We rent inspection and camera equipment to railway yards, building sites and event crews, and our customers treat it roughly. We want a battery-powered, radio-controlled four-wheel robot chassis that steers like a car, sold bare to take our own payloads.

1. We need 150 a year. It is a middle-priced professional machine: cost matters, but a unit off hire costs us more.
2. It carries 120 kg on firm, nearly level ground. Our payload plates sit on two parallel rails, 40 mm wide, 750 mm long and 140 mm between centres, each with nine 18 mm holes at 80 mm pitch. The rails' tops may be at most 470 mm above the ground.
3. It must pass a 900 mm gateway, be no longer than 1.1 m and weigh no more than 85 kg without payload.
4. It keeps up with a brisk walker, 1.8 m/s, and turns round in a 5 m lane in one sweep.
5. Empty, it has 100 mm of ground clearance, keeps all four wheels down with one on a 50 mm block, and climbs a 20 degree van ramp and holds there with its power off.
6. It runs on 48 V, with 600 W of motor power in all, for two hours. The battery is changed on site without tools.
7. Electrics are sealed to IP65. It fords 150 mm of water, loaded or not.
8. The payload gets 24 V, 60 W and a CAN connection.
9. A person on either side can stop it, and one failed contact or wire must not defeat the stop.
10. Damage at one wheel, or an electronics fault, is put right at our depot within an hour, with hand tools and without stripping the rest.
11. The maker should be a general engineering firm with machining, sheet metal, tube work, welding and printing, and with suppliers for castings, mouldings, forgings, gears, rubber, coatings and electronics.

# The design

I start with the weights. I allow 73 kg for the chassis, so with payload it is 193 kg, or 473 N on each wheel; for a hard bump I take three times that, 1.4 kN. Rolling on firm ground costs about 4% of the weight, 76 N laden. The 20 degree ramp, empty, asks 73 × 9.81 × sin 20° = 245 N plus 27 N of rolling drag.

**An axle with 100 mm of air under it**

I choose 13 x 5 tyres, 330 mm high, on a track and wheelbase of 630 mm. The first question is what carries the wheels. A solid rear axle is simple, but a gear case with room for the final drive and its bearing caps reaches 66 mm below its shaft. At wheel height, 165 mm, its underside is at 99 mm, already under the limit, and it rides unsprung through every ford. So the gears go into the hull with their axis at 190 mm, and each wheel gets two equal wishbones 136 mm long and 80 mm apart.

The shocks allow 61 mm of bump and 15 mm of droop at the wheel. A 50 mm block under one wheel twists each corner by 50/4 = 12.5 mm, which is within the droop if the weight sits evenly. In front the shock stands on the lower wishbone. At the rear the half shaft passes between the arms, so the shock stands on the upper one.

The springs are a compromise. At 48 N/mm, with 26 mm at the shock for 61 mm at the wheel, the wheel rate is 48 × (26/61)² = 8.7 N/mm. The payload adds 294 N a wheel and sinks the body by 34 mm. Stiffer springs would keep it higher, but the empty robot would then skip over rough ground.

The wishbones are milled from 20 mm 6061 plate and swing on polymer bushes over stainless sleeves. The uprights and front knuckles are milled from 7075. At 300 or 600 of each a year I don't want to pay for casting tools. Each hub has two 6004 bearings, and the outer one lies in the tyre's middle plane, so the wheel's weight goes straight into it.

**One motor for two wheels**

Motors in the rear wheels would need no differential, but they would sit in the water, add unsprung weight and need a servo drive each. I use one 400 W servo motor, a 10:1 planetary reducer and 16:40 bevel gears on an open differential. From 3000 rpm that gives 120 rpm at the wheels, 2.07 m/s.

The axle gets 29 N m continuously and 86 N m for seconds: 176 N and 521 N at the tyres. Level ground laden needs 76 N; the ramp's 272 N is peak duty. The reducer sees 3.8 × 10 = 38 N m at most, against 70 N m allowed. The pinion runs in two bearings of its own, so the reducer's shaft gives it only torque. Telescopic cardan shafts follow the wheels; full bump shortens them by less than 4 mm of the 6 mm available.

The case is milled aluminium, 132 mm high, and stands on the floor. The battery's tray lies 1 mm above it. That stack sets the hull's height.

**Turning a loaded front axle**

A 200 W servo motor with a 50:1 reducer turns a crank, and two tie rods pull the knuckles. The steering arms are angled so that the inner wheel turns 24 degrees when the outer turns 18. The outer front tyre then sweeps a circle of about 4.3 m.

The tyre's middle is 53 mm outside the kingpin. Turning the wheels at a standstill, laden, with friction of 0.7, takes 473 × 0.7 × √(0.110²/8 + 0.053²) = 22 N m a wheel, 44 N m in all. The motor gives 29 N m rated and 64 N m peak, but the reducer is rated for 40 N m. Laden, it should therefore be steered while rolling, and before release the servo drive's current limit must be set to spare the reducer when it isn't. Empty, the same sum gives 16 N m.

**A hull that takes the blows**

A tube frame would need plates for every bracket and panels round them as well. I fold and weld a narrow steel hull, 220 mm wide, with 2 mm floor and sides. Two folded cross beams carry the rails, and a screwed aluminium deck closes the top against twisting. Laser cutting and folding need no tools of their own, which suits 150 a year.

The sides are S355. A rear wheel that strikes a kerb with 1000 N puts about 250 MPa into them, an estimate still to be tested, and S235 would yield there. Pads 4 mm thick spread the pull of the brackets' lower bolts.

The rails are 40 x 20 x 3 tube of 6061-T6 on posts 480 mm apart. Half the payload in the middle of one span gives 589 × 0.48/4 = 71 N m. In 6063 with 2 mm walls, the section through an 18 mm hole would have about 930 mm³ and see 76 MPa at rest. A 3 g bump would make that 228 MPa and bend the rail, unless the payload were spread evenly over the span, which gives half. Customers won't always do that, so I take the stronger alloy and 3 mm walls: about 1210 mm³ at the hole, and 3 × 71/1.21 = 176 MPa in the same bump against a yield of 240 MPa, for 0.4 kg more.

The cover and masks are folded 2 mm aluminium sheet. A bumper of steel tube, with a short second tube over each end, takes the knocks in front.

**Electronics that leave without the robot**

The hull has holes in its floor and drains, so I seal each unit by itself instead. A pod on each side holds a welded aluminium drawer under a gasketed lid: servo drives and contactor on the left, controller, converter and radio receiver on the right. Toggle latches draw each drawer onto a connector in the hull's side. The connector's cut-out starts 230 mm up, or 196 mm laden, clear of the ford.

The harness runs mostly inside the hull, and the encoder leads are shielded. The battery, 13 cells in series and 20 Ah, slides in through the tail onto a dock, behind a hatch with two thumb screws. Each pod lid carries a stop button with two contacts. One channel drops the contactor, the other the drives' torque and the brake's supply, and the controller reads both back.

Motors, reducers, gears, cardan shafts, shocks, wheels, bearings and switchgear are bought.

**Building and mending it**

The hull is welded and coated, then takes pods, gear unit, steering and bumper. Each corner is built on a bench on its own 4 mm steel bracket, which goes on with four M8 screws and two dowels, so a new corner finds the old position. A front corner also needs its tie rod undone. At the rear a set screw frees the half shaft, reached through a hole in the tail. Harness, drawers, battery tray, deck, cover and rails follow, then wheels and battery.

**Against the brief**

- Volume: met; none of the pieces that we make needs a mould or die of its own. Cost: not costed; suppliers' prices are still to be gathered. Maker: met, what we don't buy is machined, cut, folded, bent, welded or printed, except the controller board, which an electronics supplier makes.
- Payload of 120 kg: the drive meets it on firm, nearly level ground, with 76 N needed; soft ground or slopes soon exceed the motor's continuous 176 N. Wishbones and hull at 1.4 kN a wheel, and fatigue at the rails' holes, have yet to be worked out.
- Rail pattern: met, 40 mm wide, 750 mm long, 140 mm between centres, nine 18 mm holes at 80 mm. Height: met, 420 mm of 470, with the end caps 1 mm higher.
- Gateway: met, 740 mm straight and about 840 mm at full lock, of 900. Length: met, 971 mm of 1100. Mass: met, 73 kg of 85, which leaves 12 kg for the front brakes. The model doesn't have these yet.
- Speed: met, 2.07 m/s against 1.8. Lane: met, about 4.3 m of 5.
- Clearance of 100 mm: met empty, 115 mm under the body and 113 mm under the front wheels' lower ball joints. Laden, the body comes down to about 80 mm, and only 27 mm of bump travel is left.
- Block of 50 mm: to be tested; it uses 12.5 of the 15 mm of droop, and uneven weight could lift a wheel. The shocks would then need more droop.
- Climbing the ramp: to be tested; the tyres need a friction of about 0.6, which a wet ramp may not give; if so, it needs a gritted surface or the robot grippier tyres.
- Holding on the ramp: the brake is good for 3 × 25/0.165 = 455 N, but it acts through the open differential, so the worse rear tyre decides. Nose up it is to be tested. Nose down it is missed: with the mass centre taken midway between the axles and 250 mm up, the rear axle carries only about 240 N and would have to hold 245 N. It needs a chock, and if that is forgotten 73 kg can run down into someone, so before release each front wheel must get a brake that holds with the power off; with all four wheels held, the ramp asks a friction of only tan 20° = 0.36 either way round. To hold without help from the rear, each needs 245 × 0.165/2 = 20 N m; its room inside the rim, its sealing for the ford and the 24 V current that releases it are still to be checked.
- 48 V and 600 W: met, 400 + 200 W. Two hours: to be tested; 960 Wh allows 480 W on average, and level ground laden takes 76 × 2.07 + 60 = 217 W before losses. At a steady 600 W it is missed, 1.6 hours; if the buyer means that, the pack must exceed 1200 Wh.
- Battery change without tools: met, two thumb screws and a dock.
- IP65 and fording: to be tested.
- Payload supply: met, 72 W for the 60 W asked, with CAN.
- Stops: met in the circuit, one button a side and two channels; each fault is still to be tested.
- One-hour repair: to be tested. A drawer comes out without tools; a corner has to be drawn down past the cover's edge.

The open differential also means that one spinning rear wheel stops the robot. I chose it for gentle turning and a single drive motor, but this stays open: it needs a lock or limited slip, unless the buyer agrees to do without.

design.py (build123d, millimetres) builds the pieces and their assembly, and ends with product, the parts list, where each made piece names the folder of its shop programs. Its other words: bodies: what moves as one, the first standing still; joins: how the copies of a body hold; joints: a tree, each at 0 in the pose drawn; stops: copies that meet at the end of a range; loops: pins that close a linkage; couples: gears, screws, belts and cables; rolls: how it runs on the floor; springs: their two ends; cables: drawn only; order: each copy with the way it comes from, and how far; show: about six seconds of the product at work; along: threaded on before the wire is fixed; bends: pressed aside as the other moves; carries: the load of its use; yearly: how many are made in a year; spec: the ratings, loads, sizes and flows of such a product; drives: what moves each axis; tools: tool points with their payload. Part 1 of 5:

FILE: design.py
"""Ackermann four-wheel robot chassis: double wishbones all round, one servo drives the rear axle, one steers the front."""
import math

from build123d import *


def sin(angle):
    return math.sin(math.radians(angle))


def cos(angle):
    return math.cos(math.radians(angle))


def tan(angle):
    return math.tan(math.radians(angle))


# ---------------------------------------------------------------- sizes (the nose is at -x, the robot's left at -y)
WHEELBASE, TRACK, TYRE_R, CLEARANCE = 630, 630, 165, 115
AXLE_X, AXLE_Z = WHEELBASE / 2, TYRE_R
SHEET, BEND_R, SEAM = 2, 2, 0.15
EDGE_BREAK = 0.3  # on cut edges that a hand meets; sheet is tumbled or brushed to it, and drawn square
CLEAR = {3: 3.4, 4: 4.5, 5: 5.5, 6: 6.6, 8: 9}  # clearance holes, ISO 273 medium
PITCH = {3: 0.5, 4: 0.7, 5: 0.8, 6: 1, 8: 1.25, 10: 1.5, 12: 1.75}
CLINCH = {4: (5.4, 7.9, 2), 6: (8.7, 11, 4), 8: (10.5, 12.7, 5.5)}  # clinch nuts: hole, body, height
BLIND = {4: (7, 5), 6: (10, 8)}  # blind clinch nuts: height, thread
WELD_HOLE, WELD_SIZES = 10.5, (14, 6.5, 10.4, 0.9)  # DIN 929 M8: across flats, height, centring collar and its height
PANEL_HOLE, SNAP_HOLE = 22.3, 12.7  # IEC 60947-5-1; half-inch snap bushings

# Wheels: 13 x 5 tyre on an 8 inch rim
RIM_WALL, BEAD_R, BEAD_HALF, DISC_T, DISC_R = 2, 101.5, 46.5, 4, 56
RIM_LINE = [(110.5, 53), (109, 48), (100.5, 47.5), (100.5, 35), (93, 31), (78, 29), (75, 24)]
DISC_LINE = [(75, 18), (63, 18), (DISC_R, 25)]
DISC_FACE = 25
WINDOWS, WINDOW = 6, [(31, 0), (52, -13), (52, 13)]
TYRE_LINE = [(111.5, 48), (119, 53), (130, 55), (142, 52), (149.5, 42), (153, 22), (154, 0)]
TYRE_ROOM = [(104, 38), (118, 46), (130, 49), (141, 44), (146, 25), (147.5, 0)]
LUGS = 10
LUG = [(-11, 25, 165, 15), (10, 13.5, 165, 17), (33, 5, 163, 14), (54, 0, 157, 12)]  # across, degrees round, tip radius, width
LUG_ROOT, TYRE_TURN, WINDOW_TURN = 138, -4, 15
WHEEL_PCD, WHEEL_PILOT = 42, 20

# Hubs, from the wheel inward
HUB_FACE = TRACK / 2 + DISC_FACE - DISC_T
HUB_FLANGE_D, HUB_FLANGE_T, HUB_LAND_D, HUB_LAND = 58, 8, 25, 7
B6004, B6005, B6903 = (20, 42, 12, 27), (25, 47, 12, 32), (17, 30, 7, 21.2)  # bore, outside, width, inner ring
SHAFT_FIT, SEAT_FIT, SHIM = 0.01, 0.01, 0.5  # interference of pressed C3 rings: m5 on a shaft, M7 in aluminium; shims are picked from 0.1 to 1
SPACER, HUB_NUT = 7, (20, 32, 6)  # DIN 981 KM4
HUB_BEARING = HUB_FACE - HUB_FLANGE_T - HUB_LAND
HUB_BEARINGS = 2 * B6004[2] + SPACER
HUB_PILOT, HOUSING_D, HOUSING_LIP, HOUSING_GRID = 2, 68, 6, 38
HUB_SEAL = (HUB_LAND_D, 37, 5)
UPRIGHT_FACE = HUB_BEARING - HUB_BEARINGS + HUB_PILOT
UPRIGHT_W, UPRIGHT_T, UPRIGHT_LUG_R, NUT_POCKET = 56, 16, 11, 12
TAIL_D, TAIL_L, TAIL_PIN = 16, 21, 6

# Suspension
KINGPIN_Y, ARM, ARM_GAP, DROOP = 262, 136, 80, 7.5
PIVOT_Y, PIVOT_Z = KINGPIN_Y - ARM * cos(DROOP), AXLE_Z + ARM * sin(DROOP)
ARM_T, LEG_OUT, WAIST_FRONT, WAIST_REAR, PLAY = 20, 46, 34, 22, 0.2
ARM_EYE = ARM_T / 2
BUSH, BUSH_OVER = (12, 14, 15, 20, 1), 0.04  # ISO 3547 flanged: bore, seat, length, flange, its thickness; oversize as sold
SLEEVE_D, SLEEVE_FLANGE, SLEEVE_LEAD, BOLT_HOLE = 11.95, 1.5, 0.8, 8.2  # two flanged sleeves butt in each pivot, bolted with 18 N m
PIVOT_HALF, UPRIGHT_HALF = (half + BUSH[4] + PLAY + SLEEVE_FLANGE for half in (LEG_OUT, UPRIGHT_W / 2))
BRACKET_PLAY, FORK_PLAY = 0.25, 0.05  # a side, until the bolt draws the cheeks in
LEG_IN = UPRIGHT_HALF + FORK_PLAY
BALL_D, BALL_CASE_D, BALL_NECK, BALL_STUD, BALL_SHOULDER, BALL_SHANK, JAM_T = 16, 26, 17, 14, 18, 44, 6
ARM_TIP, TIP_HALF, SHANK_DEPTH = ARM - BALL_SHOULDER - JAM_T, 11, 24
JOINT_EYE, JOINT_FIT, JOINT_FLANGE, CIRCLIP = (36, 10), 0.04, (31, 2.5), (24.9, 30, 1.2)  # the lower ball joint is pressed into its arm; DIN 471
EYE, EYE_W, EYE_R, EYE_SLOT = 58, 16, 10, 30
SHOCK, STROKE, SAG, LEAN_FRONT, LEAN_REAR = 145, 26, 6, 16, 11  # as the empty robot stands, a shock can shut by STROKE and open by SAG
BUFFER = (9.8, 24, 4)  # slit rubber ring: bore, outside, thickness
SPRING_SEAT, SPRING_FIT, SPRING_FREE, SPRING_D, SPRING_WIRE, SPRING_COILS = 26, 92, 99, 40, 6, 7
BRACKET_T, BRACKET_LOW, BRACKET_REACH, BRACKET_TAPER, BRACKET_GRID = 4, 122, 29, 19, 74
TOWER_FRONT, TOWER_REAR, BRACKET_ROWS = 308, 350, (183, 283)
DOWEL, DOWEL_ROWS = (6, 8), (140, 245)
NUT_PAD = (23, 27, 4)  # inside the hull, under each bracket's lower nuts
EAR_R, EAR_HOLE, EAR_FRONT, EAR_REAR, EAR_KNEE, EAR_TOE = 11, 8.4, (258, 302), (268, 349), (138, 335), 8
EAR_PLAY = 0.4  # a side, so that the shock's eye goes in between the ears as they are welded and plated
EAR_IN = EYE_W / 2 + EAR_PLAY
EAR_OUT = EAR_IN + BRACKET_T
KNUCKLE_BOSS, KNUCKLE_THREAD, STEER_ARM, STEER_ARM_T, STEER_EYE_R = 20, 16, (85, 28), 14, 11
SHAFT_HOLE = 52

# Hull, its inside
HULL_HALF, HULL_FRONT, HULL_REAR, HULL_TOP, HULL_NOSE = 110, -412, 392, 345, 300
BELLY = CLEARANCE + 7  # the floor lies up between the sides, so that skid plate and screw heads stay above the clearance
HULL_IN, FLOOR_Z, KEEL_RAMP = HULL_HALF - SHEET, BELLY + SHEET, 20
BEAM_W, BEAM_H, BEAM_T = 50, 25, 3
ROD_SLOT, GAITER_LAP = (-234, 162, 40, 72), 8  # x, z, length, height
SIDE_WINDOWS = [(-64, 177, 112, 76), (64, 177, 112, 76), (-72, 293, 96, 48), (80, 293, 80, 48)]  # behind the pods: x, z, length, height
DECK_X, DECK_L, DECK_TOP, DECK_FLANGE, DECK_PITCH, DECK_SCREW_Z, DECK_PLAY = 17, 426, 352, 26, 134, 337, 0.4
BRACE_W, SKID_FRONT, GUSSET, TAIL_GUSSET_GAP, SNIPE = 34, 226, (46, 32), 15, 5
BULKHEAD_X, BULKHEAD_TOP, BULKHEAD_GATE = 50, 300, (72, 255)
RIB_X, RIB_T, RIB_IN, RIB_WAIST, RIB_ROWS = 263, 3, 70, 92, (264, 296, 314)
CLIPS_X, CLIP_Z, CLIP, TRIM = (-170, -100), 246, (12, 26, 12), (190, 6, 8)
PORT_Y, PORT_ROWS = 87, (226, 264, 310)
ANTENNA_FOOT, RADOME, ANTENNA_STUD = (32, 3), (24, 16, 66), 14  # foot: across, thick; radome: root, tip, height over the tail plate
DRAIN_D, DRAINS_X = 12, (-385, 90)
KEY_HOLE, SPANNER_SLOT = 10, (60, 10)  # reach the inner yokes' set screws and the tie rods' inner nuts

# Final drive: 10:1 planetary, then 16:40 bevel gears on an open differential
DIFF_Z = 190
CASE_HALF, CASE_FRONT, CASE_R, CASE_BORE, CASE_CHAMFER, CASE_FEET = 50, 72, DIFF_Z - FLOOR_Z, 108, 30, (88, 80)
FILLER, FILLER_AT, DRAIN_PLUG = (20, 1.5, 14, 25, 4), (12, -20), (10, 1, 8, 14, 3)  # DIN 908: thread, pitch, length, collar, its height
FINAL_MODULE, PINION_TEETH, CROWN_TEETH, FINAL_FACE = 2.5, 16, 40, 15
PINION_SEAT, PINION_HUB, PINION_SPACER, PINION_NUT, CARRIER_LIP = 56, 31, 14, (25, 38, 7), 3  # DIN 981 KM5
PINION_BACK = PINION_SEAT + 2 * B6005[2] + PINION_SPACER
MITRE_MODULE, MITRE_TEETH, MITRE_FACE, MITRE_BACK, OUTPUT_HEX = 2.5, 16, 9, 24, 14
SIDE_WASHER, SPIDER_WASHER = (20, 35, 1), (10, 24, 1)  # AS 2035 and AS 1024
CAGE_D, CAGE_BACK, CROWN_BACK, CAGE_FLANGE_D, CAGE_FLANGE_T, CROWN_PCD, CROWN_SCREWS = 68, 31, 30, 96, 6, 82, 6
CAGE_WINDOW, CAGE_CORNER, CAGE_SEAT = 2 * (MITRE_BACK + PLAY + SIDE_WASHER[2]), 6.5, 37
CROSS_BORE, CROSS_PIN, PIN_LOCK, PIN_LOCK_R = 10, (9.98, 67), (4, 35), 29
CAGE_END = CAGE_SEAT + B6005[2]
OUT_BEARING, OUT_SEAL, COLLAR_D = CAGE_END + 3, (17, 28, 7), 21
CAP_SPIGOT, CAP_D, CAP_T, CAP_PCD, CAP_BOSS, CAP_NOSE = 7, 131, 6, 120, 57, 40
CAP_END = OUT_BEARING + B6903[2] + 1 + OUT_SEAL[2]
CAP_RING, CAP_GROOVE = (104, 2), (104.8, 2.7)  # O-ring bore and cord; its groove's diameter and width
ADAPTER_D, ADAPTER_T, ADAPTER_SPIGOT, ADAPTER_PCD, ADAPTER_BORE = 90, 8, (64, 4), 78, (9.5, 8)
REDUCER_FACE = PINION_BACK + ADAPTER_SPIGOT[1] + ADAPTER_T
YOKE_D, YOKE_L, YOKE_THROAT, YOKE_PIN = 32, 34, 14, 24  # DIN 808, bore 16 or hexagon 14
YOKE_SEAL, YOKE_SCREW = (YOKE_D, 42, 5), (6, 8)
JOINT_IN = CAP_END + 2 + YOKE_L
JOINT_OUT = HUB_BEARING - HUB_BEARINGS - HUB_NUT[2] - 2 - YOKE_L
HALF_SHAFT = math.hypot(JOINT_OUT - JOINT_IN, DIFF_Z - AXLE_Z)
PLUNGE = 6

# Servo motors and reducers, frame size 60
FRAME, MOTOR_PCD, MOTOR_PILOT, MOTOR_FLANGE, DRIVE_MOTOR_L, STEER_MOTOR_L = 60, 70, 50, 8, 150, 90
REDUCER_L, REDUCER_PILOT, REDUCER_PCD = (80, 92), 40, 52  # one stage, two stages
SHAFT_D, SHAFT_L, SHAFT_SHOULDER, SHAFT_THREAD = 14, 35, 4, 12
KEY_W, KEY_FROM, KEY_L, KEY_OUT, KEYWAY = 5, 11, 22, 9, 9.3  # DIN 6885
COLLAR_IN, COLLAR_SCREW = 12, (11.5, 4)
DRIVE_RATIO, STEER_RATIO = 10, 50

# Steering
STAND_TOP, STAND_T, STAND_HALF, STAND_W, STAND_FOOT, STAND_GRID = 199, 4, 52, 72, 32, (44, 140)
CRANK, CRANK_T, CRANK_HUB, CRANK_LOCK, CRANK_STOP = (84, 17), 14, 34, 21, 22  # degrees: the controller's lock, and where an ear meets the stand
STOP_EAR = (4, 22, 60)  # its root, and both ends of its stop face, measured along the stand's leg
CRANK_Z, CRANK_BOSS, END_WASHER = STAND_TOP - KEY_FROM - CRANK_T, (30, SHAFT_L + 0.5 - KEY_FROM - CRANK_T), (5.3, 24, 2)
TIE_D, TIE_BAR = 18, (5, 36)  # right-hand thread inside, left-hand outside: a turn of the rod sets the toe by 2.4 degrees
TIE_OUT = Vector(-AXLE_X + STEER_ARM[0], KINGPIN_Y - STEER_ARM[1], AXLE_Z - STEER_ARM_T / 2 - BALL_NECK)
TIE_IN = Vector(-AXLE_X + CRANK[0], CRANK[1], CRANK_Z - BALL_NECK)
TIE_L = (TIE_OUT - TIE_IN).length - 2 * (BALL_SHOULDER + JAM_T)

# Battery, 48 V 20 Ah: it slides out through the tail, over the gear case
BATTERY, BATTERY_Z, BATTERY_PLAY, BATTERY_GRIP = (450, 130, 57), 259, 0.5, (90, 24, 22)
FOAM, FOAM_FIT = 3, 2  # free, and squeezed by a third
BATTERY_FRONT, DOCK_Z = HULL_REAR - FOAM_FIT - BATTERY[0], BATTERY_Z + BATTERY[2] / 2
BAY_HALF, BAY_LOW, BAY_TOP = BATTERY[1] / 2 + BATTERY_PLAY + SHEET, BATTERY_Z - SHEET, BATTERY_Z + BATTERY[2] + BATTERY_PLAY + SHEET
BAY_LIP, BAY_WALL, BAY_FLANGE, BAY_HANGER, BAY_HANGER_Y, BAY_WINDOW = 14, 58, 26, 32, 40, (116, 84)
BAY_TAB, BAY_TAB_Y, BAY_TAB_DROP = 22, 45, 24
HATCH_HALF, HATCH_ROWS, HATCH_EDGE, HATCH_PAD = 70, (243, 330), 11, (110, 14)

# Rails
RAIL_L, RAIL_W, RAIL_H, RAIL_WALL, RAIL_R, RAIL_X, RAIL_Y, RAIL_TOP = 750, 40, 20, 3, 1, 17, 70, 420
RAIL_HOLES, RAIL_PITCH, RAIL_HOLE, RAIL_SMALL = 9, 80, 18, 5
POST_X = (RAIL_X - 3 * RAIL_PITCH, RAIL_X + 3 * RAIL_PITCH)
POST = (40, 30, RAIL_TOP - RAIL_H - HULL_TOP)
CAP_PLATE, CAP_PLUG = (3, 25), 10

# Cover and masks, measured from the cover's top, which falls toward the tail
COVER_Z, COVER_FALL, TOP_HALF, SHOULDER = 386.5, 1, 107, 30
COVER_FRONT, COVER_REAR, EDGE_FRONT, EDGE_REAR = -375, 396, (-449, 190), (410, 163)
BAND, FENDER_IN, FENDER_DROP, FENDER_END, TAIL_BAND, TAIL_BAND_FROM = 20, 36, 66, -150, 14, 344
FENDER_FOOT, FENDER_NOTCH = (-392, -182), (-352, -278)
TRIM_HOLE, BAND_HOLES, SKIRT_HOLE = 4, [(-370, BAND), (394, TAIL_BAND)], (-372, 0.7)
ARCH = [(40, 141), (104, 141)]
ARCH_END, ARCH_LAP, ARCH_LIP = 188, 18, 16
ARCH_SCREWS = [(-132, 166), (-44, 149), (38, 132), (108, 132), (174, 156)]
SHOCK_NOTCH = (282, 338, 138)
HANGER_X, HANGER_W, HANGER_T, HANGER_FLANGE, HANGER_DROP, COVER_SCREW = (-304, 372), 18, 4, 31, 58, 24
NOSE_BACK, NOSE_CREASE, NOSE_FRONT, BROW, CHIN_HALF, CHIN_LOW, CHIN_SIDE = -360, -381, -469, 32, 90, -120, -88
NOSE_WINDOW = [(-390, 133), (-377, 133), (-375, 162), (-411, 162)]
NOSE_SCREWS = [(-368, 180), (-425, 181)]
LAMP = [(-420, 81), (-410, 98), (-410, 119), (-446, 166), (-452, 167), (-461, 91), (-446, 81)]
STRIP = [(97, -62), (156, -57.5), (156, -60.5), (97, -73)]
LENS_T, LENS_LAP, LAMP_AT, LAMP_RIB = 3, 3, (-66, 113), ((-32, 126), 22, 3)  # the rib across each headlamp: centre, radius, width
DISPLAY, DISPLAY_CUT = [(-419, 77), (-466, 67)], (38, 120)
MARKERS, MARKER_Z, MARKER_D = (130, 151), -84, 18
TAIL_FRONT, TAIL_CREASE, TAIL_CORNER, TAIL_LOW = 376, 402, 417, (120, -34)  # its lower edge clears the battery's hatch and the plugs
TAIL_SCREWS = [(390, 140)]

# Bumper
TUBE_D, TUBE_WALL, TUBE_BEND = 20, 1.5, 40
BUMPER_X, BUMPER_Z, BUMPER_HALF, BUMPER_SWEEP, BUMPER_WING, HORN_RISE, HORN_FROM = -478, 192, 120, 40, 76, 25, 83
LINK_T, LINK_R = 4, 13
STAY_Y, FOOT, FOOT_GRID = 68, (34, 72, 4), 48

# Side pods and their drawers
POD_OUT, POD_HALF, POD_SPLAY, POD_TOP, POD_FLANGE = 264, 105, 18, 328, 22
POD_FLOOR = CLEARANCE + SHEET
ROOT_FLANGE, ROOT_SCREW, ROOT_ROWS = 28, 18, (150, 222, 294)
POD_DRAIN, POD_DRAIN_Y = (140, 110), 186
LID_SKIRT, LID_OVERHANG, LID_SCREWS, LID_SCREW_DROP, LID_HOLE_X = 22, 17, (16, 80), 12, -88
FACE_TOP, FACE_FLANGE, FACE_GAP = 306, 24, 2.5
STOP_X, STOP_Y, GUARD_D, GUARD_H, BUTTON_D = 14, 219, 50, 34, 36
LATCH_Z, LATCH_RIVETS, KEEPER_AT, KEEPER_GRID = 218, (66, 96), 14, 16
HANDLE_Z, HANDLE_FOOT, HANDLE_GRIP, HANDLE_OUT, HANDLE_BAR, HANDLE_T, HANDLE_SCREW = 131, 72, 50, 36, 9, 15, 58
TRAY_HALF, TRAY_BACK, TRAY_TOP, TRAY_FLANGE, FRAME_T, FRAME_FRONT = 84, 135, 272, 16, 4, 12
TRAY_SCREWS, TRAY_BACK_SCREW, TRAY_SCREW_EDGE, TRAY_LIP, GASKET_W = (150, 249), 40, 6, 14, 8
RUNNER, RUNNER_Z, GUIDE_L, GUIDE_PLAY = (10, 116, 4), 130, 148, 1
CATCH, CATCH_RISE, CATCH_RAMP, CATCH_Y, CATCH_Z = (14.5, 12, 4), 5, 15, 139, 162
PLUNGER_BACK, PLUNGER = 36, (8, 16, 4, 6)  # thread, its length, pin, its stroke
PLUG_X, PLUG_Z, PLUG_CUT, PLUG_GRID, PLUG_FLANGE = 22, 243, (76, 26), 92, 4
GLAND_Z, SWITCH = 298, (36, 32, 28)
UNIT_Y, UNIT_Z, UNIT_GRID = 212, 180, 60
AMPLIFIER, CONVERTER, RECEIVER = (72, 100, 32), (72, 84, 26), (40, 76, 14)
CONTACTOR, CONTACTOR_Z, FUSE, FUSE_Z, SWITCHGEAR_GRID = (60, 44, 56), 152, (60, 20, 24), 196, 44
BOARD, BOARD_R, BOARD_GRID, BOARD_Y, STANDOFF = (104, 84, 1.6), 3, (96, 76), 202, (4.2, 8)
BOARD_PLUGS = [(-34, 24), (0, -26), (30, -26), (36, 20), (16, -35), (-12, -35)]  # J1 to J6


# ---------------------------------------------------------------- modelling aids
X, Y, Z = Vector(1, 0, 0), Vector(0, 1, 0), Vector(0, 0, 1)
UP, DOWN = (Align.CENTER, Align.CENTER, Align.MIN), (Align.CENTER, Align.CENTER, Align.MAX)
BOTH, HERE, OVER = (-1, 1), Location(), Rot(180, 0, 0)


def at(point, way=Z, across=None):
    """A place whose z points along way."""
    return Plane(origin=point, x_dir=across, z_dir=way).location


def facing(point, y_way, z_way):
    """A place whose y points along y_way, and whose z comes as near to z_way as it can."""
    across = y_way.cross(z_way)
    return at(point, across.cross(y_way), across)


def grid(a, b, z=0):
    return [(i * a / 2, j * b / 2, z) for i in BOTH for j in BOTH]


def circle(pcd, count, z=0, start=45):
    return [(pcd / 2 * cos(start + k * 360 / count), pcd / 2 * sin(start + k * 360 / count), z) for k in range(count)]


def mirrored(half):
    """An outline that is symmetric about its second axis."""
    return half + [(-u, v) for u, v in reversed(half) if u]


def outline(points, plane=Plane.XY, radius=0):
    with BuildSketch(plane) as sketch:
        Polygon(*points, align=None)
        if radius:
            fillet(sketch.vertices(), radius)
    return sketch.sketch


def holes(d, depth, places):
    with Locations(*places):
        Cylinder(d / 2, depth, align=DOWN, mode=Mode.SUBTRACT)


def tapped(d, depth, places):
    """Blind threads, drilled three pitches deeper."""
    pitch = PITCH[d]
    holes(d, depth, places)
    holes(d - pitch, depth + 3 * pitch, places)


def pierce(d, places, t=SHEET):
    """Holes through sheet, from places on either face."""
    with Locations(*places):
        Cylinder(d / 2, 2 * t + 1, mode=Mode.SUBTRACT)


def turned(profile):
    """Revolves (radius, z) points about z."""
    revolve(outline(profile, Plane.XZ), Axis.Z)


def ring(bore, outside, low, high, lead=0):
    """The section of a ring, with a lead-in at its outer edges."""
    r, big = bore / 2, outside / 2
    return [(r, low), *([(big - lead, low), (big, low + lead), (big, high - lead), (big - lead, high)] if lead else [(big, low), (big, high)]), (r, high)]


def folded(t, r, *panels, relief=0):
    """Sheet metal from the corners of its outer faces. The first panel runs anticlockwise seen from outside; each later one
    hangs by a bend of inner radius r on the first panel with which it shares an edge. Other shared edges are seams.
    relief: how far each bend stops short of its corners."""
    def edges(p):
        return list(zip(p, p[1:] + p[:1]))

    def normal(p):
        return sum((a.cross(b) for a, b in edges(p)), Vector()).normalized()

    def shared(p, q):
        return next(((i, j) for i, e in enumerate(edges(p)) for j, f in enumerate(edges(q)) if all(min((v - w).length for w in f) < 1e-4 for v in e)), None)

    panels = [[Vector(*c) for c in p] for p in panels]
    insets, bends = [[0] * len(p) for p in panels], []
    for k in range(1, len(panels)):
        for n, m in enumerate(m for m in range(k) if shared(panels[m], panels[k])):
            i, j = shared(panels[m], panels[k])
            if n == 0 and (panels[m][i] - panels[k][j]).length < 1e-4:
                panels[k].reverse()
                i, j = shared(panels[m], panels[k])
            a, b = edges(panels[m])[i]
            angle = normal(panels[m]).get_angle(normal(panels[k]))
            convex = normal(panels[m]).cross(normal(panels[k])).dot(b - a) > 0
            insets[m][i] = insets[k][j] = t * tan(angle / 2) + SEAM if n else (r + t * convex) * tan(angle / 2)
            if n == 0:
                bends.append((m, i, k, j, angle, convex))
    flats = []
    for p, inset in zip(panels, insets):
        inward = [normal(p).cross(b - a).normalized() for a, b in edges(p)]
        dots = [inward[i - 1].dot(inward[i]) for i in range(len(p))]
        flats.append([c + (inward[i - 1] * (inset[i - 1] - d * inset[i]) + inward[i] * (inset[i] - d * inset[i - 1])) / (1 - d * d) for i, (c, d) in enumerate(zip(p, dots))])
    solids = [Solid.extrude(Face(Wire.make_polygon(p)), normal(p) * -t) for p in flats]
    for m, i, k, j, angle, convex in bends:
        (a, b), (c, d), n = edges(flats[m])[i], edges(flats[k])[j], normal(flats[m])
        way = (b - a).normalized()
        a, b = a + way * (max(0, (d - a).dot(way)) + relief), b + way * (min(0, (c - b).dot(way)) - relief)
        axis = Axis(a - n * (r + t), way) if convex else Axis(a + n * r, -way)
        solids.append(Solid.revolve(Face(Wire.make_polygon([a, b, b - n * t, a - n * t])), angle, axis))
    return solids[0].fuse(*solids[1:], tol=1e-4).clean()


def flipped(points):
    return [(x, -y, z) for x, y, z in points]


def laid_on(plane, points):
    return [tuple(plane.to_local_coords(Vector(*p)))[:2] for p in points]


# ---------------------------------------------------------------- standard parts
CAP_HEAD = {3: (5.5, 2.5), 4: (7, 3), 5: (8.5, 4), 6: (10, 5), 8: (13, 6)}  # ISO 4762: head, key
BUTTON_HEAD = {3: (5.7, 1.65, 2), 4: (7.6, 2.2, 2.5), 6: (10.5, 3.3, 4), 8: (14, 4.4, 5)}  # ISO 7380: head, height, key


def hexagon(across_flats, low, high, mode=Mode.ADD, turn=0):
    with BuildSketch(Plane.XY.offset(low)) as sketch:
        RegularPolygon(across_flats / 2, 6, major_radius=False, rotation=turn)
    extrude(sketch.sketch, high - low, mode=mode)


def shank(d, length):
    return [(d / 2, 0), (d / 2, 0.1 * d - length), (0.4 * d, -length), (0, -length)]


def make_cap_screw(d, length):
    head, key = CAP_HEAD[d]
    with BuildPart() as screw:
        turned([(0, d), (0.45 * head, d), (head / 2, 0.9 * d), (head / 2, 0), *shank(d, length)])
        hexagon(key, 0.45 * d, d, Mode.SUBTRACT)
    return screw.part


def make_button_screw(d, length):
    head, high, key = BUTTON_HEAD[d]
    with BuildPart() as screw:
        with BuildSketch(Plane.XZ):
            with BuildLine():
                Polyline((0.2 * head, high), (0, high), *reversed(shank(d, length)), (head / 2, 0), (head / 2, 0.15 * high))
                RadiusArc((0.2 * head, high), (head / 2, 0.15 * high), 0.6 * head)
            make_face()
        revolve(axis=Axis.Z)
        hexagon(key, 0.4 * high, high, Mode.SUBTRACT)
    return screw.part


def make_set_screw(d, length):
    with BuildPart() as screw:
        turned([(0, 0), *shank(d, length)])
        hexagon(d / 2, -0.4 * length, 0, Mode.SUBTRACT)
    return screw.part


def make_nut(d, across_flats, high, collar=0):
    with BuildPart() as nut:
        hexagon(across_flats, 0, high)
        if collar:
            turned([(0, high), (0.47 * across_flats, high), (0.4 * across_flats, high + collar), (0, high + collar)])
        Hole(d / 2)
    return nut.part


def make_weld_nut():
    across_flats, high, collar, deep = WELD_SIZES
    with BuildPart() as nut:
        hexagon(across_flats, 0, high)
        Cylinder(collar / 2, deep, align=DOWN)
        Hole(4)
    return nut.part


def make_thumb_screw():
    with BuildPart() as screw:
        turned([(0, 5), (11.5, 5), (12, 4.5), (12, 0.5), (11.5, 0), *shank(6, 10)])
    return screw.part


def make_screw_plug(d, _, length, collar, high):
    with BuildPart() as plug:
        turned([(0, high), (collar / 2 - 0.5, high), (collar / 2, high - 0.5), (collar / 2, 0), *shank(d, length)])
        hexagon(d / 2, -0.2 * d, high, Mode.SUBTRACT)
    return plug.part


def make_snap_bushing(bore, grip):
    r = SNAP_HOLE / 2 - 0.05
    with BuildPart() as bushing:
        turned([(bore / 2, 1.5), (7, 1.5), (8, 0.5), (8, 0), (r, 0), (r, -grip), (r + 0.5, -grip), (r - 0.5, -grip - 3), (bore / 2, -grip - 3)])
    return bushing.part


def make_ring(bore, outside, high, lead=0):
    with BuildPart() as part:
        turned(ring(bore, outside, 0, high, lead))
    return part.part


def make_clinch_nut(d):
    hole, body, high = CLINCH[d]
    with BuildPart() as nut:
        turned([(d / 2, -0.9), (hole / 2, -0.9), (hole / 2, 0), (body / 2, 0), (body / 2, high), (d / 2, high)])
    return nut.part


def make_blind_nut(d):
    (hole, body, _), (high, deep) = CLINCH[d], BLIND[d]
    with BuildPart() as nut:
        turned([(d / 2, -0.9), (hole / 2, -0.9), (hole / 2, 0), (body / 2, 0), (body / 2, high), (0, high), (0, deep), (d / 2, deep)])
    return nut.part


STANDOFF_THREAD = 5


def make_blind_standoff():
    with BuildPart() as standoff:
        Cylinder(STANDOFF[0] / 2, STANDOFF[1], align=UP)
        holes(3, STANDOFF_THREAD, [(0, 0, STANDOFF[1])])
    return standoff.part


def make_gland():
    with BuildPart() as gland:
        turned([(0, -8), (6, -8), (6, 5.5), (8.3, 5.5), (8.3, 17), (6, 22), (0, 22)])
        hexagon(15, 0, 3.5)
        Hole(2.1)
    return gland.part


def make_pin(d, length):
    with BuildPart() as pin:
        turned(ring(0, d, 0, length, d / 10))
    return pin.part


def make_rivet(d, grip):
    with BuildPart() as rivet:
        with BuildSketch(Plane.XZ):
            with BuildLine():
                RadiusArc((0, 0.6 * d), (0.875 * d, 0), 0.94 * d)
                Polyline((0.875 * d, 0), (d / 2, 0), (d / 2, -grip), (0.875 * d, -grip))
                RadiusArc((0.875 * d, -grip), (0, -grip - 0.6 * d), 0.94 * d)
                Line((0, -grip - 0.6 * d), (0, 0.6 * d))
            make_face()
        revolve(axis=Axis.Z)
    return rivet.part


def raceway(r, wide, play):
    """The groove in an inner ring of radius r, or with play the row of balls that runs in it."""
    return [(r + play, wide / 3 + play), (r - 1 + play, wide / 3 + 1 + play), (r - 1 + play, 2 * wide / 3 - 1 - play), (r + play, 2 * wide / 3 - play)]


def make_inner_ring(bearing):
    bore, _, wide, inner = bearing
    with BuildPart() as part:
        turned([(bore / 2, 0), (inner / 2, 0), *raceway(inner / 2, wide, 0), (inner / 2, wide), (bore / 2, wide)])
    return part.part


def make_outer_ring(bearing):
    bore, outside, wide, inner = bearing
    land = (outside + bore - inner) / 2
    with BuildPart() as part:
        turned([(inner / 2 + 0.05, 0.3), (land, 0.3), (land, 0), (outside / 2, 0), (outside / 2, wide), (land, wide), (land, wide - 0.3), (inner / 2 + 0.05, wide - 0.3),
                *reversed(raceway(inner / 2, wide, 0.05))])
    return part.part


def make_lip_seal(seal):
    """DIN 3760, its open side at z = 0."""
    r, big, wide = seal[0] / 2, seal[1] / 2, seal[2]
    with BuildPart() as part:
        turned([(big, 0), (big, wide), (r + 1, wide), (r, 1.5), (r + 1, 0.5), (r + 2, 0.5), (r + 2, wide - 1.5), (big - 1.5, wide - 1.5), (big - 1.5, 0)])
    return part.part


def make_cap_ring():
    with BuildPart() as part:
        Torus((CAP_GROOVE[0] + CASE_BORE) / 4, CAP_RING[1] / 2)
    return part.part


def make_bush():
    bore, seat, length, flange, thick = BUSH
    outside = seat + BUSH_OVER
    with BuildPart() as bush:
        turned([(bore / 2, thick), (flange / 2, thick), (flange / 2, 0), (outside / 2, 0), (outside / 2, thick + 0.5 - length), (outside / 2 - 0.3, thick - length), (bore / 2, thick - length)])
    return bush.part


def make_bearing_nut(d, outside, high):
    with BuildPart() as nut:
        turned([(d / 2, 0), (outside / 2 - 3, 0), (outside / 2, 1.5), (outside / 2, high), (d / 2, high)])
        with PolarLocations(outside / 2, 4):
            Box(4, 4, high, align=UP, mode=Mode.SUBTRACT)
    return nut.part


def make_key(grown=0):
    with BuildPart() as key:
        with BuildSketch(Plane.YZ.offset(KEY_OUT - KEY_W)):
            with Locations((0, KEY_FROM + KEY_L / 2)):
                SlotOverall(KEY_L, KEY_W, rotation=90)
        extrude(amount=KEY_W + grown)
    return key.part


# ---------------------------------------------------------------- wheels
def make_tyre():
    def section(line, foot):
        with BuildSketch(Plane.XZ) as sketch:
            with BuildLine():
                Spline(*line, *[(r, -z) for r, z in reversed(line[:-1])])
                Polyline(line[0], *foot, *[(r, -z) for r, z in reversed(foot)], (line[0][0], -line[0][1]))
            make_face()
        return sketch.sketch

    def lug(side):
        wires = []
        for across, turn, tip, wide in LUG:
            plane = Plane.XY.offset(side * across).rotated((0, 0, turn + (side < 0) * 180 / LUGS))
            corners = [(LUG_ROOT, -0.6 * wide), (tip, -0.4 * wide), (tip, 0.4 * wide), (LUG_ROOT, 0.6 * wide)]
            wires.append(Wire.make_polygon([plane.from_local_coords(c) for c in corners]))
        return Solid.make_loft(wires)

    with BuildPart() as tyre:
        revolve(section(TYRE_LINE, [(110, BEAD_HALF + 0.3), (BEAD_R + 3, BEAD_HALF), (BEAD_R, BEAD_HALF - 3)]), Axis.Z)
        with PolarLocations(0, LUGS):
            add([lug(side) for side in BOTH])
        revolve(section(TYRE_ROOM, [(BEAD_R - 2, 37)]), Axis.Z, mode=Mode.SUBTRACT)
    return tyre.part


def make_rim():
    with BuildPart() as rim:
        with BuildSketch(Plane.XZ):
            with BuildLine():
                FilletPolyline(*RIM_LINE, *[(r, -z) for r, z in reversed(RIM_LINE)], radius=3)
                offset(amount=RIM_WALL / 2, side=Side.BOTH)
            make_face()
        revolve(axis=Axis.Z)
        turned([(WHEEL_PILOT / 2, DISC_FACE), *reversed(DISC_LINE), *[(r - 1.5 * (r < 70), z - DISC_T) for r, z in DISC_LINE], (WHEEL_PILOT / 2, DISC_FACE - DISC_T)])
        with BuildSketch():
            with PolarLocations(0, WINDOWS, WINDOW_TURN):
                add(outline(WINDOW, radius=3.5))
        extrude(amount=DISC_FACE, mode=Mode.SUBTRACT)
        holes(CLEAR[8], DISC_T, circle(WHEEL_PCD, 4, DISC_FACE))
        with Locations((-85, 0, 30)):  # valve
            Cylinder(3.5, 14, align=UP)
    return rim.part


# ---------------------------------------------------------------- hubs (z outward, 0 at the wheel's seat)
def spindle_profile(driven):
    land = -HUB_FLANGE_T - HUB_LAND
    seat = land - HUB_BEARINGS
    end = seat - HUB_NUT[2] - 1
    r, fit, pilot = B6004[0] / 2, (B6004[0] + SHAFT_FIT) / 2, WHEEL_PILOT / 2 - 0.05
    tail = [(TAIL_D / 2, end), (TAIL_D / 2, end - TAIL_L + 1), (TAIL_D / 2 - 1, end - TAIL_L), (0, end - TAIL_L)] if driven else [(0, end)]
    return [(0, 3), (pilot - 0.5, 3), (pilot, 2.5), (pilot, 0), (HUB_FLANGE_D / 2 - 0.5, 0), (HUB_FLANGE_D / 2, -0.5), (HUB_FLANGE_D / 2, -HUB_FLANGE_T),
            (HUB_LAND_D / 2, -HUB_FLANGE_T), (HUB_LAND_D / 2, land + 0.5), (HUB_LAND_D / 2 - 0.3, land), (fit, land), (fit, seat + 3), (r - 0.8, seat + 3), (r - 0.8, seat + 1),
            (r, seat + 1), (r, end + 0.8), (r - 0.8, end), *tail]


SPINDLE_PIN = JOINT_OUT + YOKE_PIN - HUB_FACE


def make_spindle(driven):
    with BuildPart() as spindle:
        turned(spindle_profile(driven))
        holes(8, HUB_FLANGE_T, circle(WHEEL_PCD, 4))
        if driven:
            holes(TAIL_PIN, TAIL_D, [at((TAIL_D / 2, 0, SPINDLE_PIN), X)])
    return spindle.part


def make_front_spindle():
    return make_spindle(False)


def make_rear_spindle():
    return make_spindle(True)


HOUSING_SEAT, HOUSING_FIT = HUB_BEARINGS - HUB_PILOT, (B6004[1] - SEAT_FIT) / 2
HOUSING_L = HOUSING_SEAT + HOUSING_LIP
HOUSING_OUTSIDE = [(HOUSING_D / 2 - 0.5, 0), (HOUSING_D / 2, 0.5), (HOUSING_D / 2, 21), (HOUSING_D / 2 - 9, HOUSING_L)]
HOUSING_INSIDE = [(HUB_SEAL[1] / 2, HOUSING_L), (HUB_SEAL[1] / 2, HOUSING_SEAT), (HOUSING_FIT, HOUSING_SEAT), (HOUSING_FIT, 0.5), (HOUSING_FIT + 0.5, 0)]
HOUSING_THREAD, HOUSING_HOLES = 16, [at(p, -Z) for p in grid(HOUSING_GRID, HOUSING_GRID)]


def make_hub_housing():
    with BuildPart() as housing:
        turned(HOUSING_OUTSIDE + HOUSING_INSIDE)
        tapped(6, HOUSING_THREAD, HOUSING_HOLES)
    return housing.part


INNER_SPACER, OUTER_SPACER = (B6004[0] + 0.2, 26), (37, B6004[1] - 0.2)


def make_inner_spacer():
    return make_ring(*INNER_SPACER, SPACER, 0.3)


def make_outer_spacer():
    return make_ring(*OUTER_SPACER, SPACER, 0.3)


# ---------------------------------------------------------------- uprights (origin on the kingpin at axle height, y outward)
UPRIGHT_OUT = UPRIGHT_FACE - KINGPIN_Y
UPRIGHT_IN = UPRIGHT_OUT - UPRIGHT_T
HUB_SCREWS = [at((x, UPRIGHT_IN, z), -Y) for x, z, _ in grid(HOUSING_GRID, HOUSING_GRID)]
KNUCKLE_HALF = ARM_GAP / 2 - BALL_NECK
STEER_EYE = (STEER_ARM[0], -STEER_ARM[1])
UPRIGHT_PIVOTS = [at((UPRIGHT_W / 2, 0, s * ARM_GAP / 2), X) for s in BOTH]


def hub_seat(depth):
    face = at((0, UPRIGHT_OUT, 0), Y)
    holes(B6004[1], HUB_PILOT, [face])
    holes(HUB_SEAL[1], depth, [face])
    holes(CLEAR[6], UPRIGHT_T, HUB_SCREWS)


def make_knuckle():
    with BuildPart() as knuckle:
        with BuildSketch() as plate:
            with Locations((0, (UPRIGHT_IN + UPRIGHT_OUT) / 2)):
                Rectangle(UPRIGHT_W, UPRIGHT_T)
        extrude(amount=UPRIGHT_W / 2, both=True)
        with BuildSketch() as boss:
            add(plate.sketch)
            SlotCenterPoint((0, UPRIGHT_IN / 2), (0, 0), KNUCKLE_BOSS)
            fillet([v for v in boss.vertices() if abs(v.Y - UPRIGHT_IN) < 0.01 and abs(v.X) < KNUCKLE_BOSS], 3.5)
        extrude(amount=KNUCKLE_HALF, both=True)
        with BuildSketch() as arm:
            with BuildLine():
                CenterArc((0, 0), KNUCKLE_BOSS / 2, 0, 360)
                CenterArc(STEER_EYE, STEER_EYE_R, 0, 360)
                Line((0, UPRIGHT_IN), (UPRIGHT_W / 2, UPRIGHT_IN))
            make_hull()
            add(plate.sketch)
            fillet(arm.vertices().sort_by_distance((UPRIGHT_W / 2, UPRIGHT_IN, 0))[0], 10)
        extrude(amount=STEER_ARM_T / 2, both=True)
        hub_seat(NUT_POCKET)
        tapped(10, KNUCKLE_THREAD, [at(Z * s * KNUCKLE_HALF, Z * s) for s in BOTH])
        holes(10, STEER_ARM_T, [(*STEER_EYE, STEER_ARM_T / 2)])
    return knuckle.part


def make_upright():
    r, gap, half = UPRIGHT_LUG_R, ARM_GAP / 2, UPRIGHT_W / 2
    with BuildPart() as upright:
        with BuildSketch(Plane.YZ):
            with BuildLine():
                Polyline((0, gap - r), (UPRIGHT_IN, gap - r), (UPRIGHT_IN, 0), (UPRIGHT_OUT, 0), (UPRIGHT_OUT, HOUSING_D / 2), (r * sin(40), gap + r * cos(40)))
                CenterArc((0, gap), r, 50, 220)
            make_face()
            mirror(about=Plane.XZ)
        extrude(amount=half, both=True)
        fillet([e for e in upright.edges().filter_by(Axis.X) if abs(e.center().Y - UPRIGHT_IN) < 0.01 and abs(e.center().Z) > 1], 4.5)
        hub_seat(UPRIGHT_T)
        holes(*YOKE_SEAL[1:], [at((0, UPRIGHT_IN, 0), -Y)])
        holes(BUSH[1], UPRIGHT_W, UPRIGHT_PIVOTS)
    return upright.part


# ---------------------------------------------------------------- wishbones (x along the pivot, y outward along the arm)
EYE_BACK = -ARM_EYE
LOWER_ARM = [(0, 29), (8, 29), (LEG_IN, 13), (LEG_IN, EYE_BACK), (LEG_OUT, EYE_BACK), (LEG_OUT, 22), (WAIST_FRONT, 44), (WAIST_FRONT, 72), (JOINT_EYE[0] / 2, 100), (JOINT_EYE[0] / 2, ARM_TIP), (0, ARM_TIP)]
UPPER_ARM = [(0, 74), (10, 74), (LEG_IN, 48), (LEG_IN, EYE_BACK), (LEG_OUT, EYE_BACK), (LEG_OUT, 50), (TIP_HALF, 100), (TIP_HALF, ARM_TIP), (0, ARM_TIP)]
REAR_HALF = [(0, 36), (8, 36), (LEG_IN, 15), (LEG_IN, EYE_BACK), (LEG_OUT, EYE_BACK), (LEG_OUT, 20), (WAIST_REAR, 46)]
REAR_ARM = REAR_HALF + [(x, ARM - y) for x, y in reversed(REAR_HALF)]
ARM_THREAD, JOINT_ROOT = at((0, ARM_TIP, 0), Y), 4


def across_arm(y, half=LEG_OUT):
    return at((half, y, 0), X)


def wishbone(half, eye):
    """The plate with its legs rounded about the pivots, the bush seats, and the pocket and bolt hole of the shock's eye."""
    with BuildPart() as arm:
        with BuildSketch() as plan:
            Polygon(*mirrored(half[1:-1]), align=None)
            fillet([v for v in plan.vertices() if EYE_BACK < v.Y < ARM + ARM_EYE and abs(v.Y - ARM_TIP) > 0.01], 8)
            if eye:
                with Locations((0, EYE - 1)):
                    RectangleRounded(EYE_W, EYE_SLOT, 5.5, mode=Mode.SUBTRACT)
        extrude(amount=ARM_T / 2, both=True)
        for y in (0, ARM):
            if any(abs(v - y) == ARM_EYE for _, v in half):
                with BuildSketch(Plane.YZ):
                    with Locations((y + (ARM_EYE if y else -ARM_EYE), 0)):
                        Rectangle(ARM_T, ARM_T)
                    with Locations((y, 0)):
                        Circle(ARM_EYE, mode=Mode.SUBTRACT)
                extrude(amount=LEG_OUT, both=True, mode=Mode.SUBTRACT)
        holes(BUSH[1], 2 * LEG_OUT, [across_arm(0)])
        if eye:
            holes(BOLT_HOLE, 2 * LEG_OUT, [across_arm(EYE)])
    return arm.part


def make_front_lower_arm():
    """It carries the spring, so its ball joint sits in an eye and not on a shank."""
    across, thick = JOINT_EYE
    with BuildPart() as arm:
        add(wishbone(LOWER_ARM, True))
        with BuildSketch():
            with Locations((0, ARM)):
                Circle(across / 2)
                Rectangle(across, ARM - ARM_TIP, align=(Align.CENTER, Align.MAX))
        extrude(amount=ARM_T / 2, both=True)
        with BuildSketch(Plane.YZ):
            with Locations(*[(ARM_TIP, s * (thick + ARM_T) / 2) for s in BOTH]):
                RectangleRounded(ARM, ARM_T, JOINT_ROOT, align=(Align.MIN, Align.CENTER))
        extrude(amount=LEG_OUT, both=True, mode=Mode.SUBTRACT)
        holes(BALL_CASE_D, thick, [(0, ARM, thick / 2)])
    return arm.part


def make_front_upper_arm():
    with BuildPart() as arm:
        add(wishbone(UPPER_ARM, False))
        tapped(12, SHANK_DEPTH, [ARM_THREAD])
    return arm.part


def make_rear_arm():
    with BuildPart() as arm:
        add(wishbone(REAR_ARM, True))
        holes(BOLT_HOLE, 2 * LEG_OUT, [across_arm(ARM)])
    return arm.part


def sleeve_profile(length):
    """z = 0 where it butts on its twin."""
    r, big, neck = SLEEVE_D / 2, BUSH[3] / 2, length - SLEEVE_FLANGE
    return [(r - 0.3, 0), (r, 0.5), (r, neck), (big, neck), (big, length - SLEEVE_LEAD), (big - SLEEVE_LEAD, length)]


def make_sleeve(length):
    with BuildPart() as sleeve:
        turned([(BOLT_HOLE / 2, 0), *sleeve_profile(length), (BOLT_HOLE / 2, length)])
    return sleeve.part


def make_pivot_sleeve():
    return make_sleeve(PIVOT_HALF)


def make_upright_sleeve():
    return make_sleeve(UPRIGHT_HALF)


def ball_room(mouth=13.5):
    with BuildSketch(Plane.XZ) as room:
        Circle(BALL_D / 2 + 0.03)
        Polygon((0, 0), (-mouth, -9), (mouth, -9), align=None)
        split(bisect_by=Plane.YZ)
    revolve(room.sketch, Axis.Z, mode=Mode.SUBTRACT)


def make_ball_socket():
    """The threaded shank points to -y, the stud leaves downward."""
    r = BALL_CASE_D / 2
    with BuildPart() as socket:
        turned([(0, 11), (r - 4, 11), (r, 8), (r, -4), (r - 2, -6.5), (0, -6.5)])
        with Locations(at((0, 0, 0), -Y)):
            Cylinder(6, BALL_SHANK, align=UP)
        ball_room()
    return socket.part


def make_lower_socket():
    """The wheel's load draws its flange against the arm; the stud leaves downward."""
    r, half, flange, groove = (BALL_CASE_D + JOINT_FIT) / 2, JOINT_EYE[1] / 2, JOINT_FLANGE[0] / 2, CIRCLIP[0] / 2
    top, clip = half + JOINT_FLANGE[1], -half - CIRCLIP[2] - 0.1
    with BuildPart() as socket:
        turned([(0, 11), (r - 4, 11), (r - 1, top), (flange, top), (flange, half), (r, half), (r, -half), (groove, -half), (groove, clip), (r - 0.1, clip), (r - 0.5, clip - 2.2), (0, clip - 2.2)])
        ball_room(11)
    return socket.part


def make_circlip():
    with BuildPart() as clip:
        add(make_ring(*CIRCLIP))
        Box(3, CIRCLIP[1], CIRCLIP[2], align=(Align.CENTER, Align.MIN, Align.MIN), mode=Mode.SUBTRACT)
    return clip.part


def make_ball_stud():
    with BuildPart() as stud:
        Sphere(BALL_D / 2)
        turned([(0, 0), (4, 0), (4, -12.5), (5, -12.5), (5, 1 - BALL_NECK - BALL_STUD), (4, -BALL_NECK - BALL_STUD), (0, -BALL_NECK - BALL_STUD)])
        hexagon(14, -BALL_NECK, -12.5)
    return stud.part


# ---------------------------------------------------------------- shocks (z from the lower eye to the upper)
PISTON_Z, PISTON, BUFFER_Z = 76, (20, 8), SPRING_SEAT + 3


def shock_eye(z):
    with Locations(at((0, 0, z), X)):
        Cylinder(EYE_R, EYE_W - 0.1)
        Cylinder(4.05, EYE_W, mode=Mode.SUBTRACT)


def make_shock_rod():
    top = PISTON_Z + PISTON[1]
    with BuildPart() as rod:
        turned([(0, 0), (6, 0), (6, 18), (SPRING_D / 2, SPRING_SEAT - 1.5), (SPRING_D / 2, SPRING_SEAT), (13.5, SPRING_SEAT), (13.5, BUFFER_Z), (5, BUFFER_Z),
                (5, PISTON_Z), (PISTON[0] / 2, PISTON_Z), (PISTON[0] / 2, top), (0, top)])
        shock_eye(0)
    return rod.part


def make_shock_body():
    seat, top, bore = SPRING_SEAT + SPRING_FIT, PISTON_Z + PISTON[1] + STROKE + BUFFER[2], PISTON[0] / 2 + 0.05
    nose = BUFFER_Z + BUFFER[2] + STROKE
    with BuildPart() as body:
        turned([(0, top), (bore, top), (bore, PISTON_Z - SAG), (5.05, PISTON_Z - SAG), (5.05, nose), (12, nose), (13, nose + 1), (13, seat), (SPRING_D / 2, seat),
                (SPRING_D / 2, seat + 5), (14, seat + 5), (14, seat + 7), (7, seat + 12), (7, SHOCK), (0, SHOCK)])
        shock_eye(SHOCK)
        with Locations((0, 0, seat)):
            with PolarLocations(SPRING_D / 2, 6):
                Box(3, 4, 5, align=UP, mode=Mode.SUBTRACT)
    return body.part


def make_spring():
    """As fitted: a closed and ground coil at each end."""
    r, closed, turns = (SPRING_D - SPRING_WIRE) / 2, SPRING_WIRE + 0.4, SPRING_COILS + 2
    pitch = (SPRING_FIT - 2 * closed) / SPRING_COILS
    with BuildPart() as spring:
        with BuildLine() as coil:
            Spline(*[(r * cos(360 * t), r * sin(360 * t), closed * t + (pitch - closed) * min(max(t - 1, 0), SPRING_COILS)) for t in (k / 12 for k in range(2, 12 * turns - 1))])
        with BuildSketch(Plane(coil.line @ 0, z_dir=coil.line % 0)):
            Circle(SPRING_WIRE / 2)
        sweep(path=coil.line, binormal=Edge.make_line((0, 0, -SPRING_FIT), (0, 0, 2 * SPRING_FIT)))
        Box(2 * SPRING_D, 2 * SPRING_D, SPRING_FIT, align=UP, mode=Mode.INTERSECT)
    return spring.part


def shock_eyes(front):
    """(y, z) of the lower and the upper eye."""
    level, lean = (-1, LEAN_FRONT) if front else (1, LEAN_REAR)
    y, z = PIVOT_Y + EYE * cos(DROOP), PIVOT_Z + level * ARM_GAP / 2 - EYE * sin(DROOP)
    return (y, z), (y - SHOCK * sin(lean), z + SHOCK * cos(lean))


# ---------------------------------------------------------------- corner brackets (x from the axle, y and z as on the right side)
BRACKET_HALF, WEB_Y = PIVOT_HALF + BRACKET_PLAY + BRACKET_T, HULL_HALF + BRACKET_T
BRACKET_PIVOTS = [at((BRACKET_HALF, PIVOT_Y, PIVOT_Z + s * ARM_GAP / 2), X) for s in BOTH]
BRACKET_HOLES = [(s * BRACKET_GRID / 2, z) for z in BRACKET_ROWS for s in BOTH]

BRACKET_SEATS = [at((x, WEB_Y, z), Y) for x, z in BRACKET_HOLES]
DOWEL_SEATS = [at((0, WEB_Y, z), Y) for z in DOWEL_ROWS]


def make_bracket(front):
    top, upper = TOWER_FRONT if front else TOWER_REAR, PIVOT_Z + ARM_GAP / 2
    edge = [(0, BRACKET_LOW), (BRACKET_REACH - 8, BRACKET_LOW), (BRACKET_REACH, BRACKET_LOW + 8), (BRACKET_REACH, upper + 12), (BRACKET_TAPER, upper + 40), (BRACKET_TAPER, top), (0, top)]
    with BuildPart() as bracket:
        add(folded(BRACKET_T, BRACKET_T, [(x, HULL_HALF, z) for x, z in ((-BRACKET_HALF, BRACKET_LOW), (BRACKET_HALF, BRACKET_LOW), (BRACKET_HALF, top), (-BRACKET_HALF, top))],
                   *[[(s * BRACKET_HALF, HULL_HALF + y, z) for y, z in edge] for s in BOTH]))
        holes(CLEAR[8], BRACKET_T, BRACKET_SEATS)
        holes(DOWEL[0], BRACKET_T, DOWEL_SEATS)
        pierce(SHAFT_HOLE, [at((0, HULL_HALF, DIFF_Z), Y)], BRACKET_T)
        holes(BOLT_HOLE, 2 * BRACKET_HALF, BRACKET_PIVOTS)
    return bracket.part


def make_front_bracket():
    return make_bracket(True)


def make_rear_bracket():
    return make_bracket(False)


def make_ear(front):
    """Lies flat, the shock's bolt at the origin."""
    y, z = shock_eyes(front)[1]
    foot, head = ((WEB_Y - y, level - z) for level in (EAR_FRONT if front else EAR_REAR))
    knee = (EAR_KNEE[0] - y, EAR_KNEE[1] - z)
    with BuildPart() as ear:
        with BuildSketch():
            with BuildLine():
                Line(foot if front else knee, head)
                CenterArc((0, 0), EAR_R, 0, 360)
            make_hull()
            if not front:  # a long root, clear of the spring
                Polygon(foot, (foot[0] + EAR_TOE, foot[1]), knee, head, align=None)
            Circle(EAR_HOLE / 2, mode=Mode.SUBTRACT)
        extrude(amount=BRACKET_T)
    return ear.part


def make_front_ear():
    return make_ear(True)


def make_rear_ear():
    return make_ear(False)


# ---------------------------------------------------------------- hull
CASE_SCREWS = [(AXLE_X + x, y) for x, y, _ in grid(*CASE_FEET)]
STAND_SCREWS = [(-AXLE_X + x, y) for x, y, _ in grid(*STAND_GRID)]
DECK_SCREWS = [(DECK_X + (k - 1.5) * DECK_PITCH, DECK_SCREW_Z) for k in range(4)]
BUMPER_SCREWS = [(s * STAY_Y, BUMPER_Z + k * FOOT_GRID / 2) for s in BOTH for k in BOTH]
ROOT_X = POD_HALF + (POD_OUT - HULL_HALF) * tan(POD_SPLAY)
ROOT_SCREWS = [(s * (ROOT_X - ROOT_SCREW), z) for s in BOTH for z in ROOT_ROWS]
BAY_SCREWS = [(BATTERY_FRONT - SHEET - BAY_FLANGE + 12, s * BAY_HANGER_Y) for s in BOTH]
DRAIN_HOLE = DRAIN_PLUG[3] + 4


def on_tail(y, z):
    return at((HULL_REAR, y, z), X, Z)


PORTS = [on_tail(s * PORT_Y, z) for s in BOTH for z in reversed(PORT_ROWS)]
TAB_SCREWS, HATCH_SCREWS = [on_tail(s * BAY_TAB_Y, HATCH_ROWS[0]) for s in BOTH], [on_tail(0, z) for z in HATCH_ROWS]


def make_hull_floor():
    def end(x, top):
        return [(x, -HULL_IN, BELLY), (x, HULL_IN, BELLY), (x, HULL_IN, top), (x, -HULL_IN, top)]

    with BuildPart() as floor:
        add(folded(SHEET, BEND_R, [(x, s * HULL_IN, BELLY) for x, s in ((HULL_FRONT, -1), (HULL_FRONT, 1), (HULL_REAR, 1), (HULL_REAR, -1))], end(HULL_FRONT, HULL_NOSE), end(HULL_REAR, HULL_TOP)))
        pierce(CLEAR[8], [(x, y, BELLY) for x, y in CASE_SCREWS])
        pierce(CLEAR[6], [(x, y, BELLY) for x, y in STAND_SCREWS])
        pierce(DRAIN_D, [(x, 0, BELLY) for x in DRAINS_X])
        pierce(DRAIN_HOLE, [(AXLE_X, 0, BELLY)])
        pierce(END_WASHER[1] + 2, [(-AXLE_X, 0, BELLY)])
        with BuildSketch(Plane.XY.offset(BELLY)):
            with Locations(*[(TIE_IN.X, s * (TIE_IN.Y + BALL_SHOULDER + JAM_T / 2)) for s in BOTH]):
                SlotOverall(*SPANNER_SLOT)
        extrude(amount=SHEET, mode=Mode.SUBTRACT)
        pierce(CLEAR[8], [at((HULL_FRONT, y, z), X) for y, z in BUMPER_SCREWS])
        extrude(outline(mirrored([(BAY_HALF + 1, BAY_LOW - BEND_R), (BAY_HALF + 1, BAY_TOP + 1)]), Plane.YZ.offset(HULL_REAR), 4), -SHEET, dir=X, mode=Mode.SUBTRACT)
        pierce(PANEL_HOLE, PORTS)
        pierce(CLINCH[6][0], TAB_SCREWS + HATCH_SCREWS)
        pierce(KEY_HOLE, [on_tail(s * (JOINT_IN - YOKE_PIN), DIFF_Z) for s in BOTH])
        pierce(FILLER[3] + 4, [on_tail(FILLER_AT[0], DIFF_Z + FILLER_AT[1])])
    return floor.part


def make_hull_side():
    """Lies flat: its y is the height."""
    with BuildPart() as side:
        with BuildSketch():
            add(outline([(HULL_FRONT, BELLY), (HULL_FRONT + KEEL_RAMP, CLEARANCE), (HULL_REAR, CLEARANCE), (HULL_REAR, HULL_TOP), (HULL_FRONT + HULL_TOP - HULL_NOSE, HULL_TOP), (HULL_FRONT, HULL_NOSE)],
                        radius=BEND_R))
            for x, z, long, high in (ROD_SLOT, *SIDE_WINDOWS):
                with Locations((x, z)):
                    RectangleRounded(long, high, 10, mode=Mode.SUBTRACT)
            with Locations((PLUG_X, PLUG_Z)):
                RectangleRounded(*PLUG_CUT, 3, mode=Mode.SUBTRACT)
                with GridLocations(PLUG_GRID, 0, 2, 1):
                    Circle(CLINCH[4][0] / 2, mode=Mode.SUBTRACT)
            with Locations((STOP_X, GLAND_Z)):
                Circle(6.1, mode=Mode.SUBTRACT)
            with Locations((AXLE_X, DIFF_Z)):
                Circle(SHAFT_HOLE / 2, mode=Mode.SUBTRACT)
            with Locations(*[(end * AXLE_X, 0) for end in BOTH]):
                with Locations(*BRACKET_HOLES):
                    Circle(WELD_HOLE / 2, mode=Mode.SUBTRACT)
                with Locations(*[(0, z) for z in DOWEL_ROWS]):
                    Circle(DOWEL[0] / 2 + 0.1, mode=Mode.SUBTRACT)
            with Locations(*DECK_SCREWS, *ROOT_SCREWS):
                Circle(CLEAR[6] / 2, mode=Mode.SUBTRACT)
        extrude(amount=SHEET)
    return side.part


def make_skid_plate():
    """Doubles the floor under the gear case, which leans on it with the axle's torque."""
    with BuildPart() as skid:
        with BuildSketch():
            add(outline([(SKID_FRONT, -HULL_IN), (HULL_REAR - 2 * SHEET, -HULL_IN), (HULL_REAR - 2 * SHEET, HULL_IN), (SKID_FRONT, HULL_IN)], radius=4))
            with Locations(*CASE_SCREWS):
                Circle(CLEAR[8] / 2, mode=Mode.SUBTRACT)
            with Locations((AXLE_X, 0)):
                Circle(DRAIN_HOLE / 2, mode=Mode.SUBTRACT)
        extrude(amount=SHEET)
    return skid.part


def make_tower_brace():
    """Takes the thrust of both rear shocks across the hull."""
    with BuildPart() as brace:
        Box(BRACE_W, 2 * HULL_IN, BEAM_T, align=UP)
    return brace.part


def make_gusset():
    """x along the hull's side; its corner is cut off to clear the seam."""
    (long, short), tip = GUSSET, SNIPE
    with BuildPart() as gusset:
        extrude(outline([(tip, 0), (long, 0), (long, tip), (tip, short), (0, short), (0, tip)]), SHEET)
    return gusset.part


def make_nut_pad():
    """Spreads the lower wishbone's pull over the hull's side; its y is the height."""
    wide, high, t = NUT_PAD
    with BuildPart() as pad:
        with BuildSketch():
            RectangleRounded(wide, high, t / 2)
            Circle(WELD_HOLE / 2, mode=Mode.SUBTRACT)
        extrude(amount=t)
    return pad.part
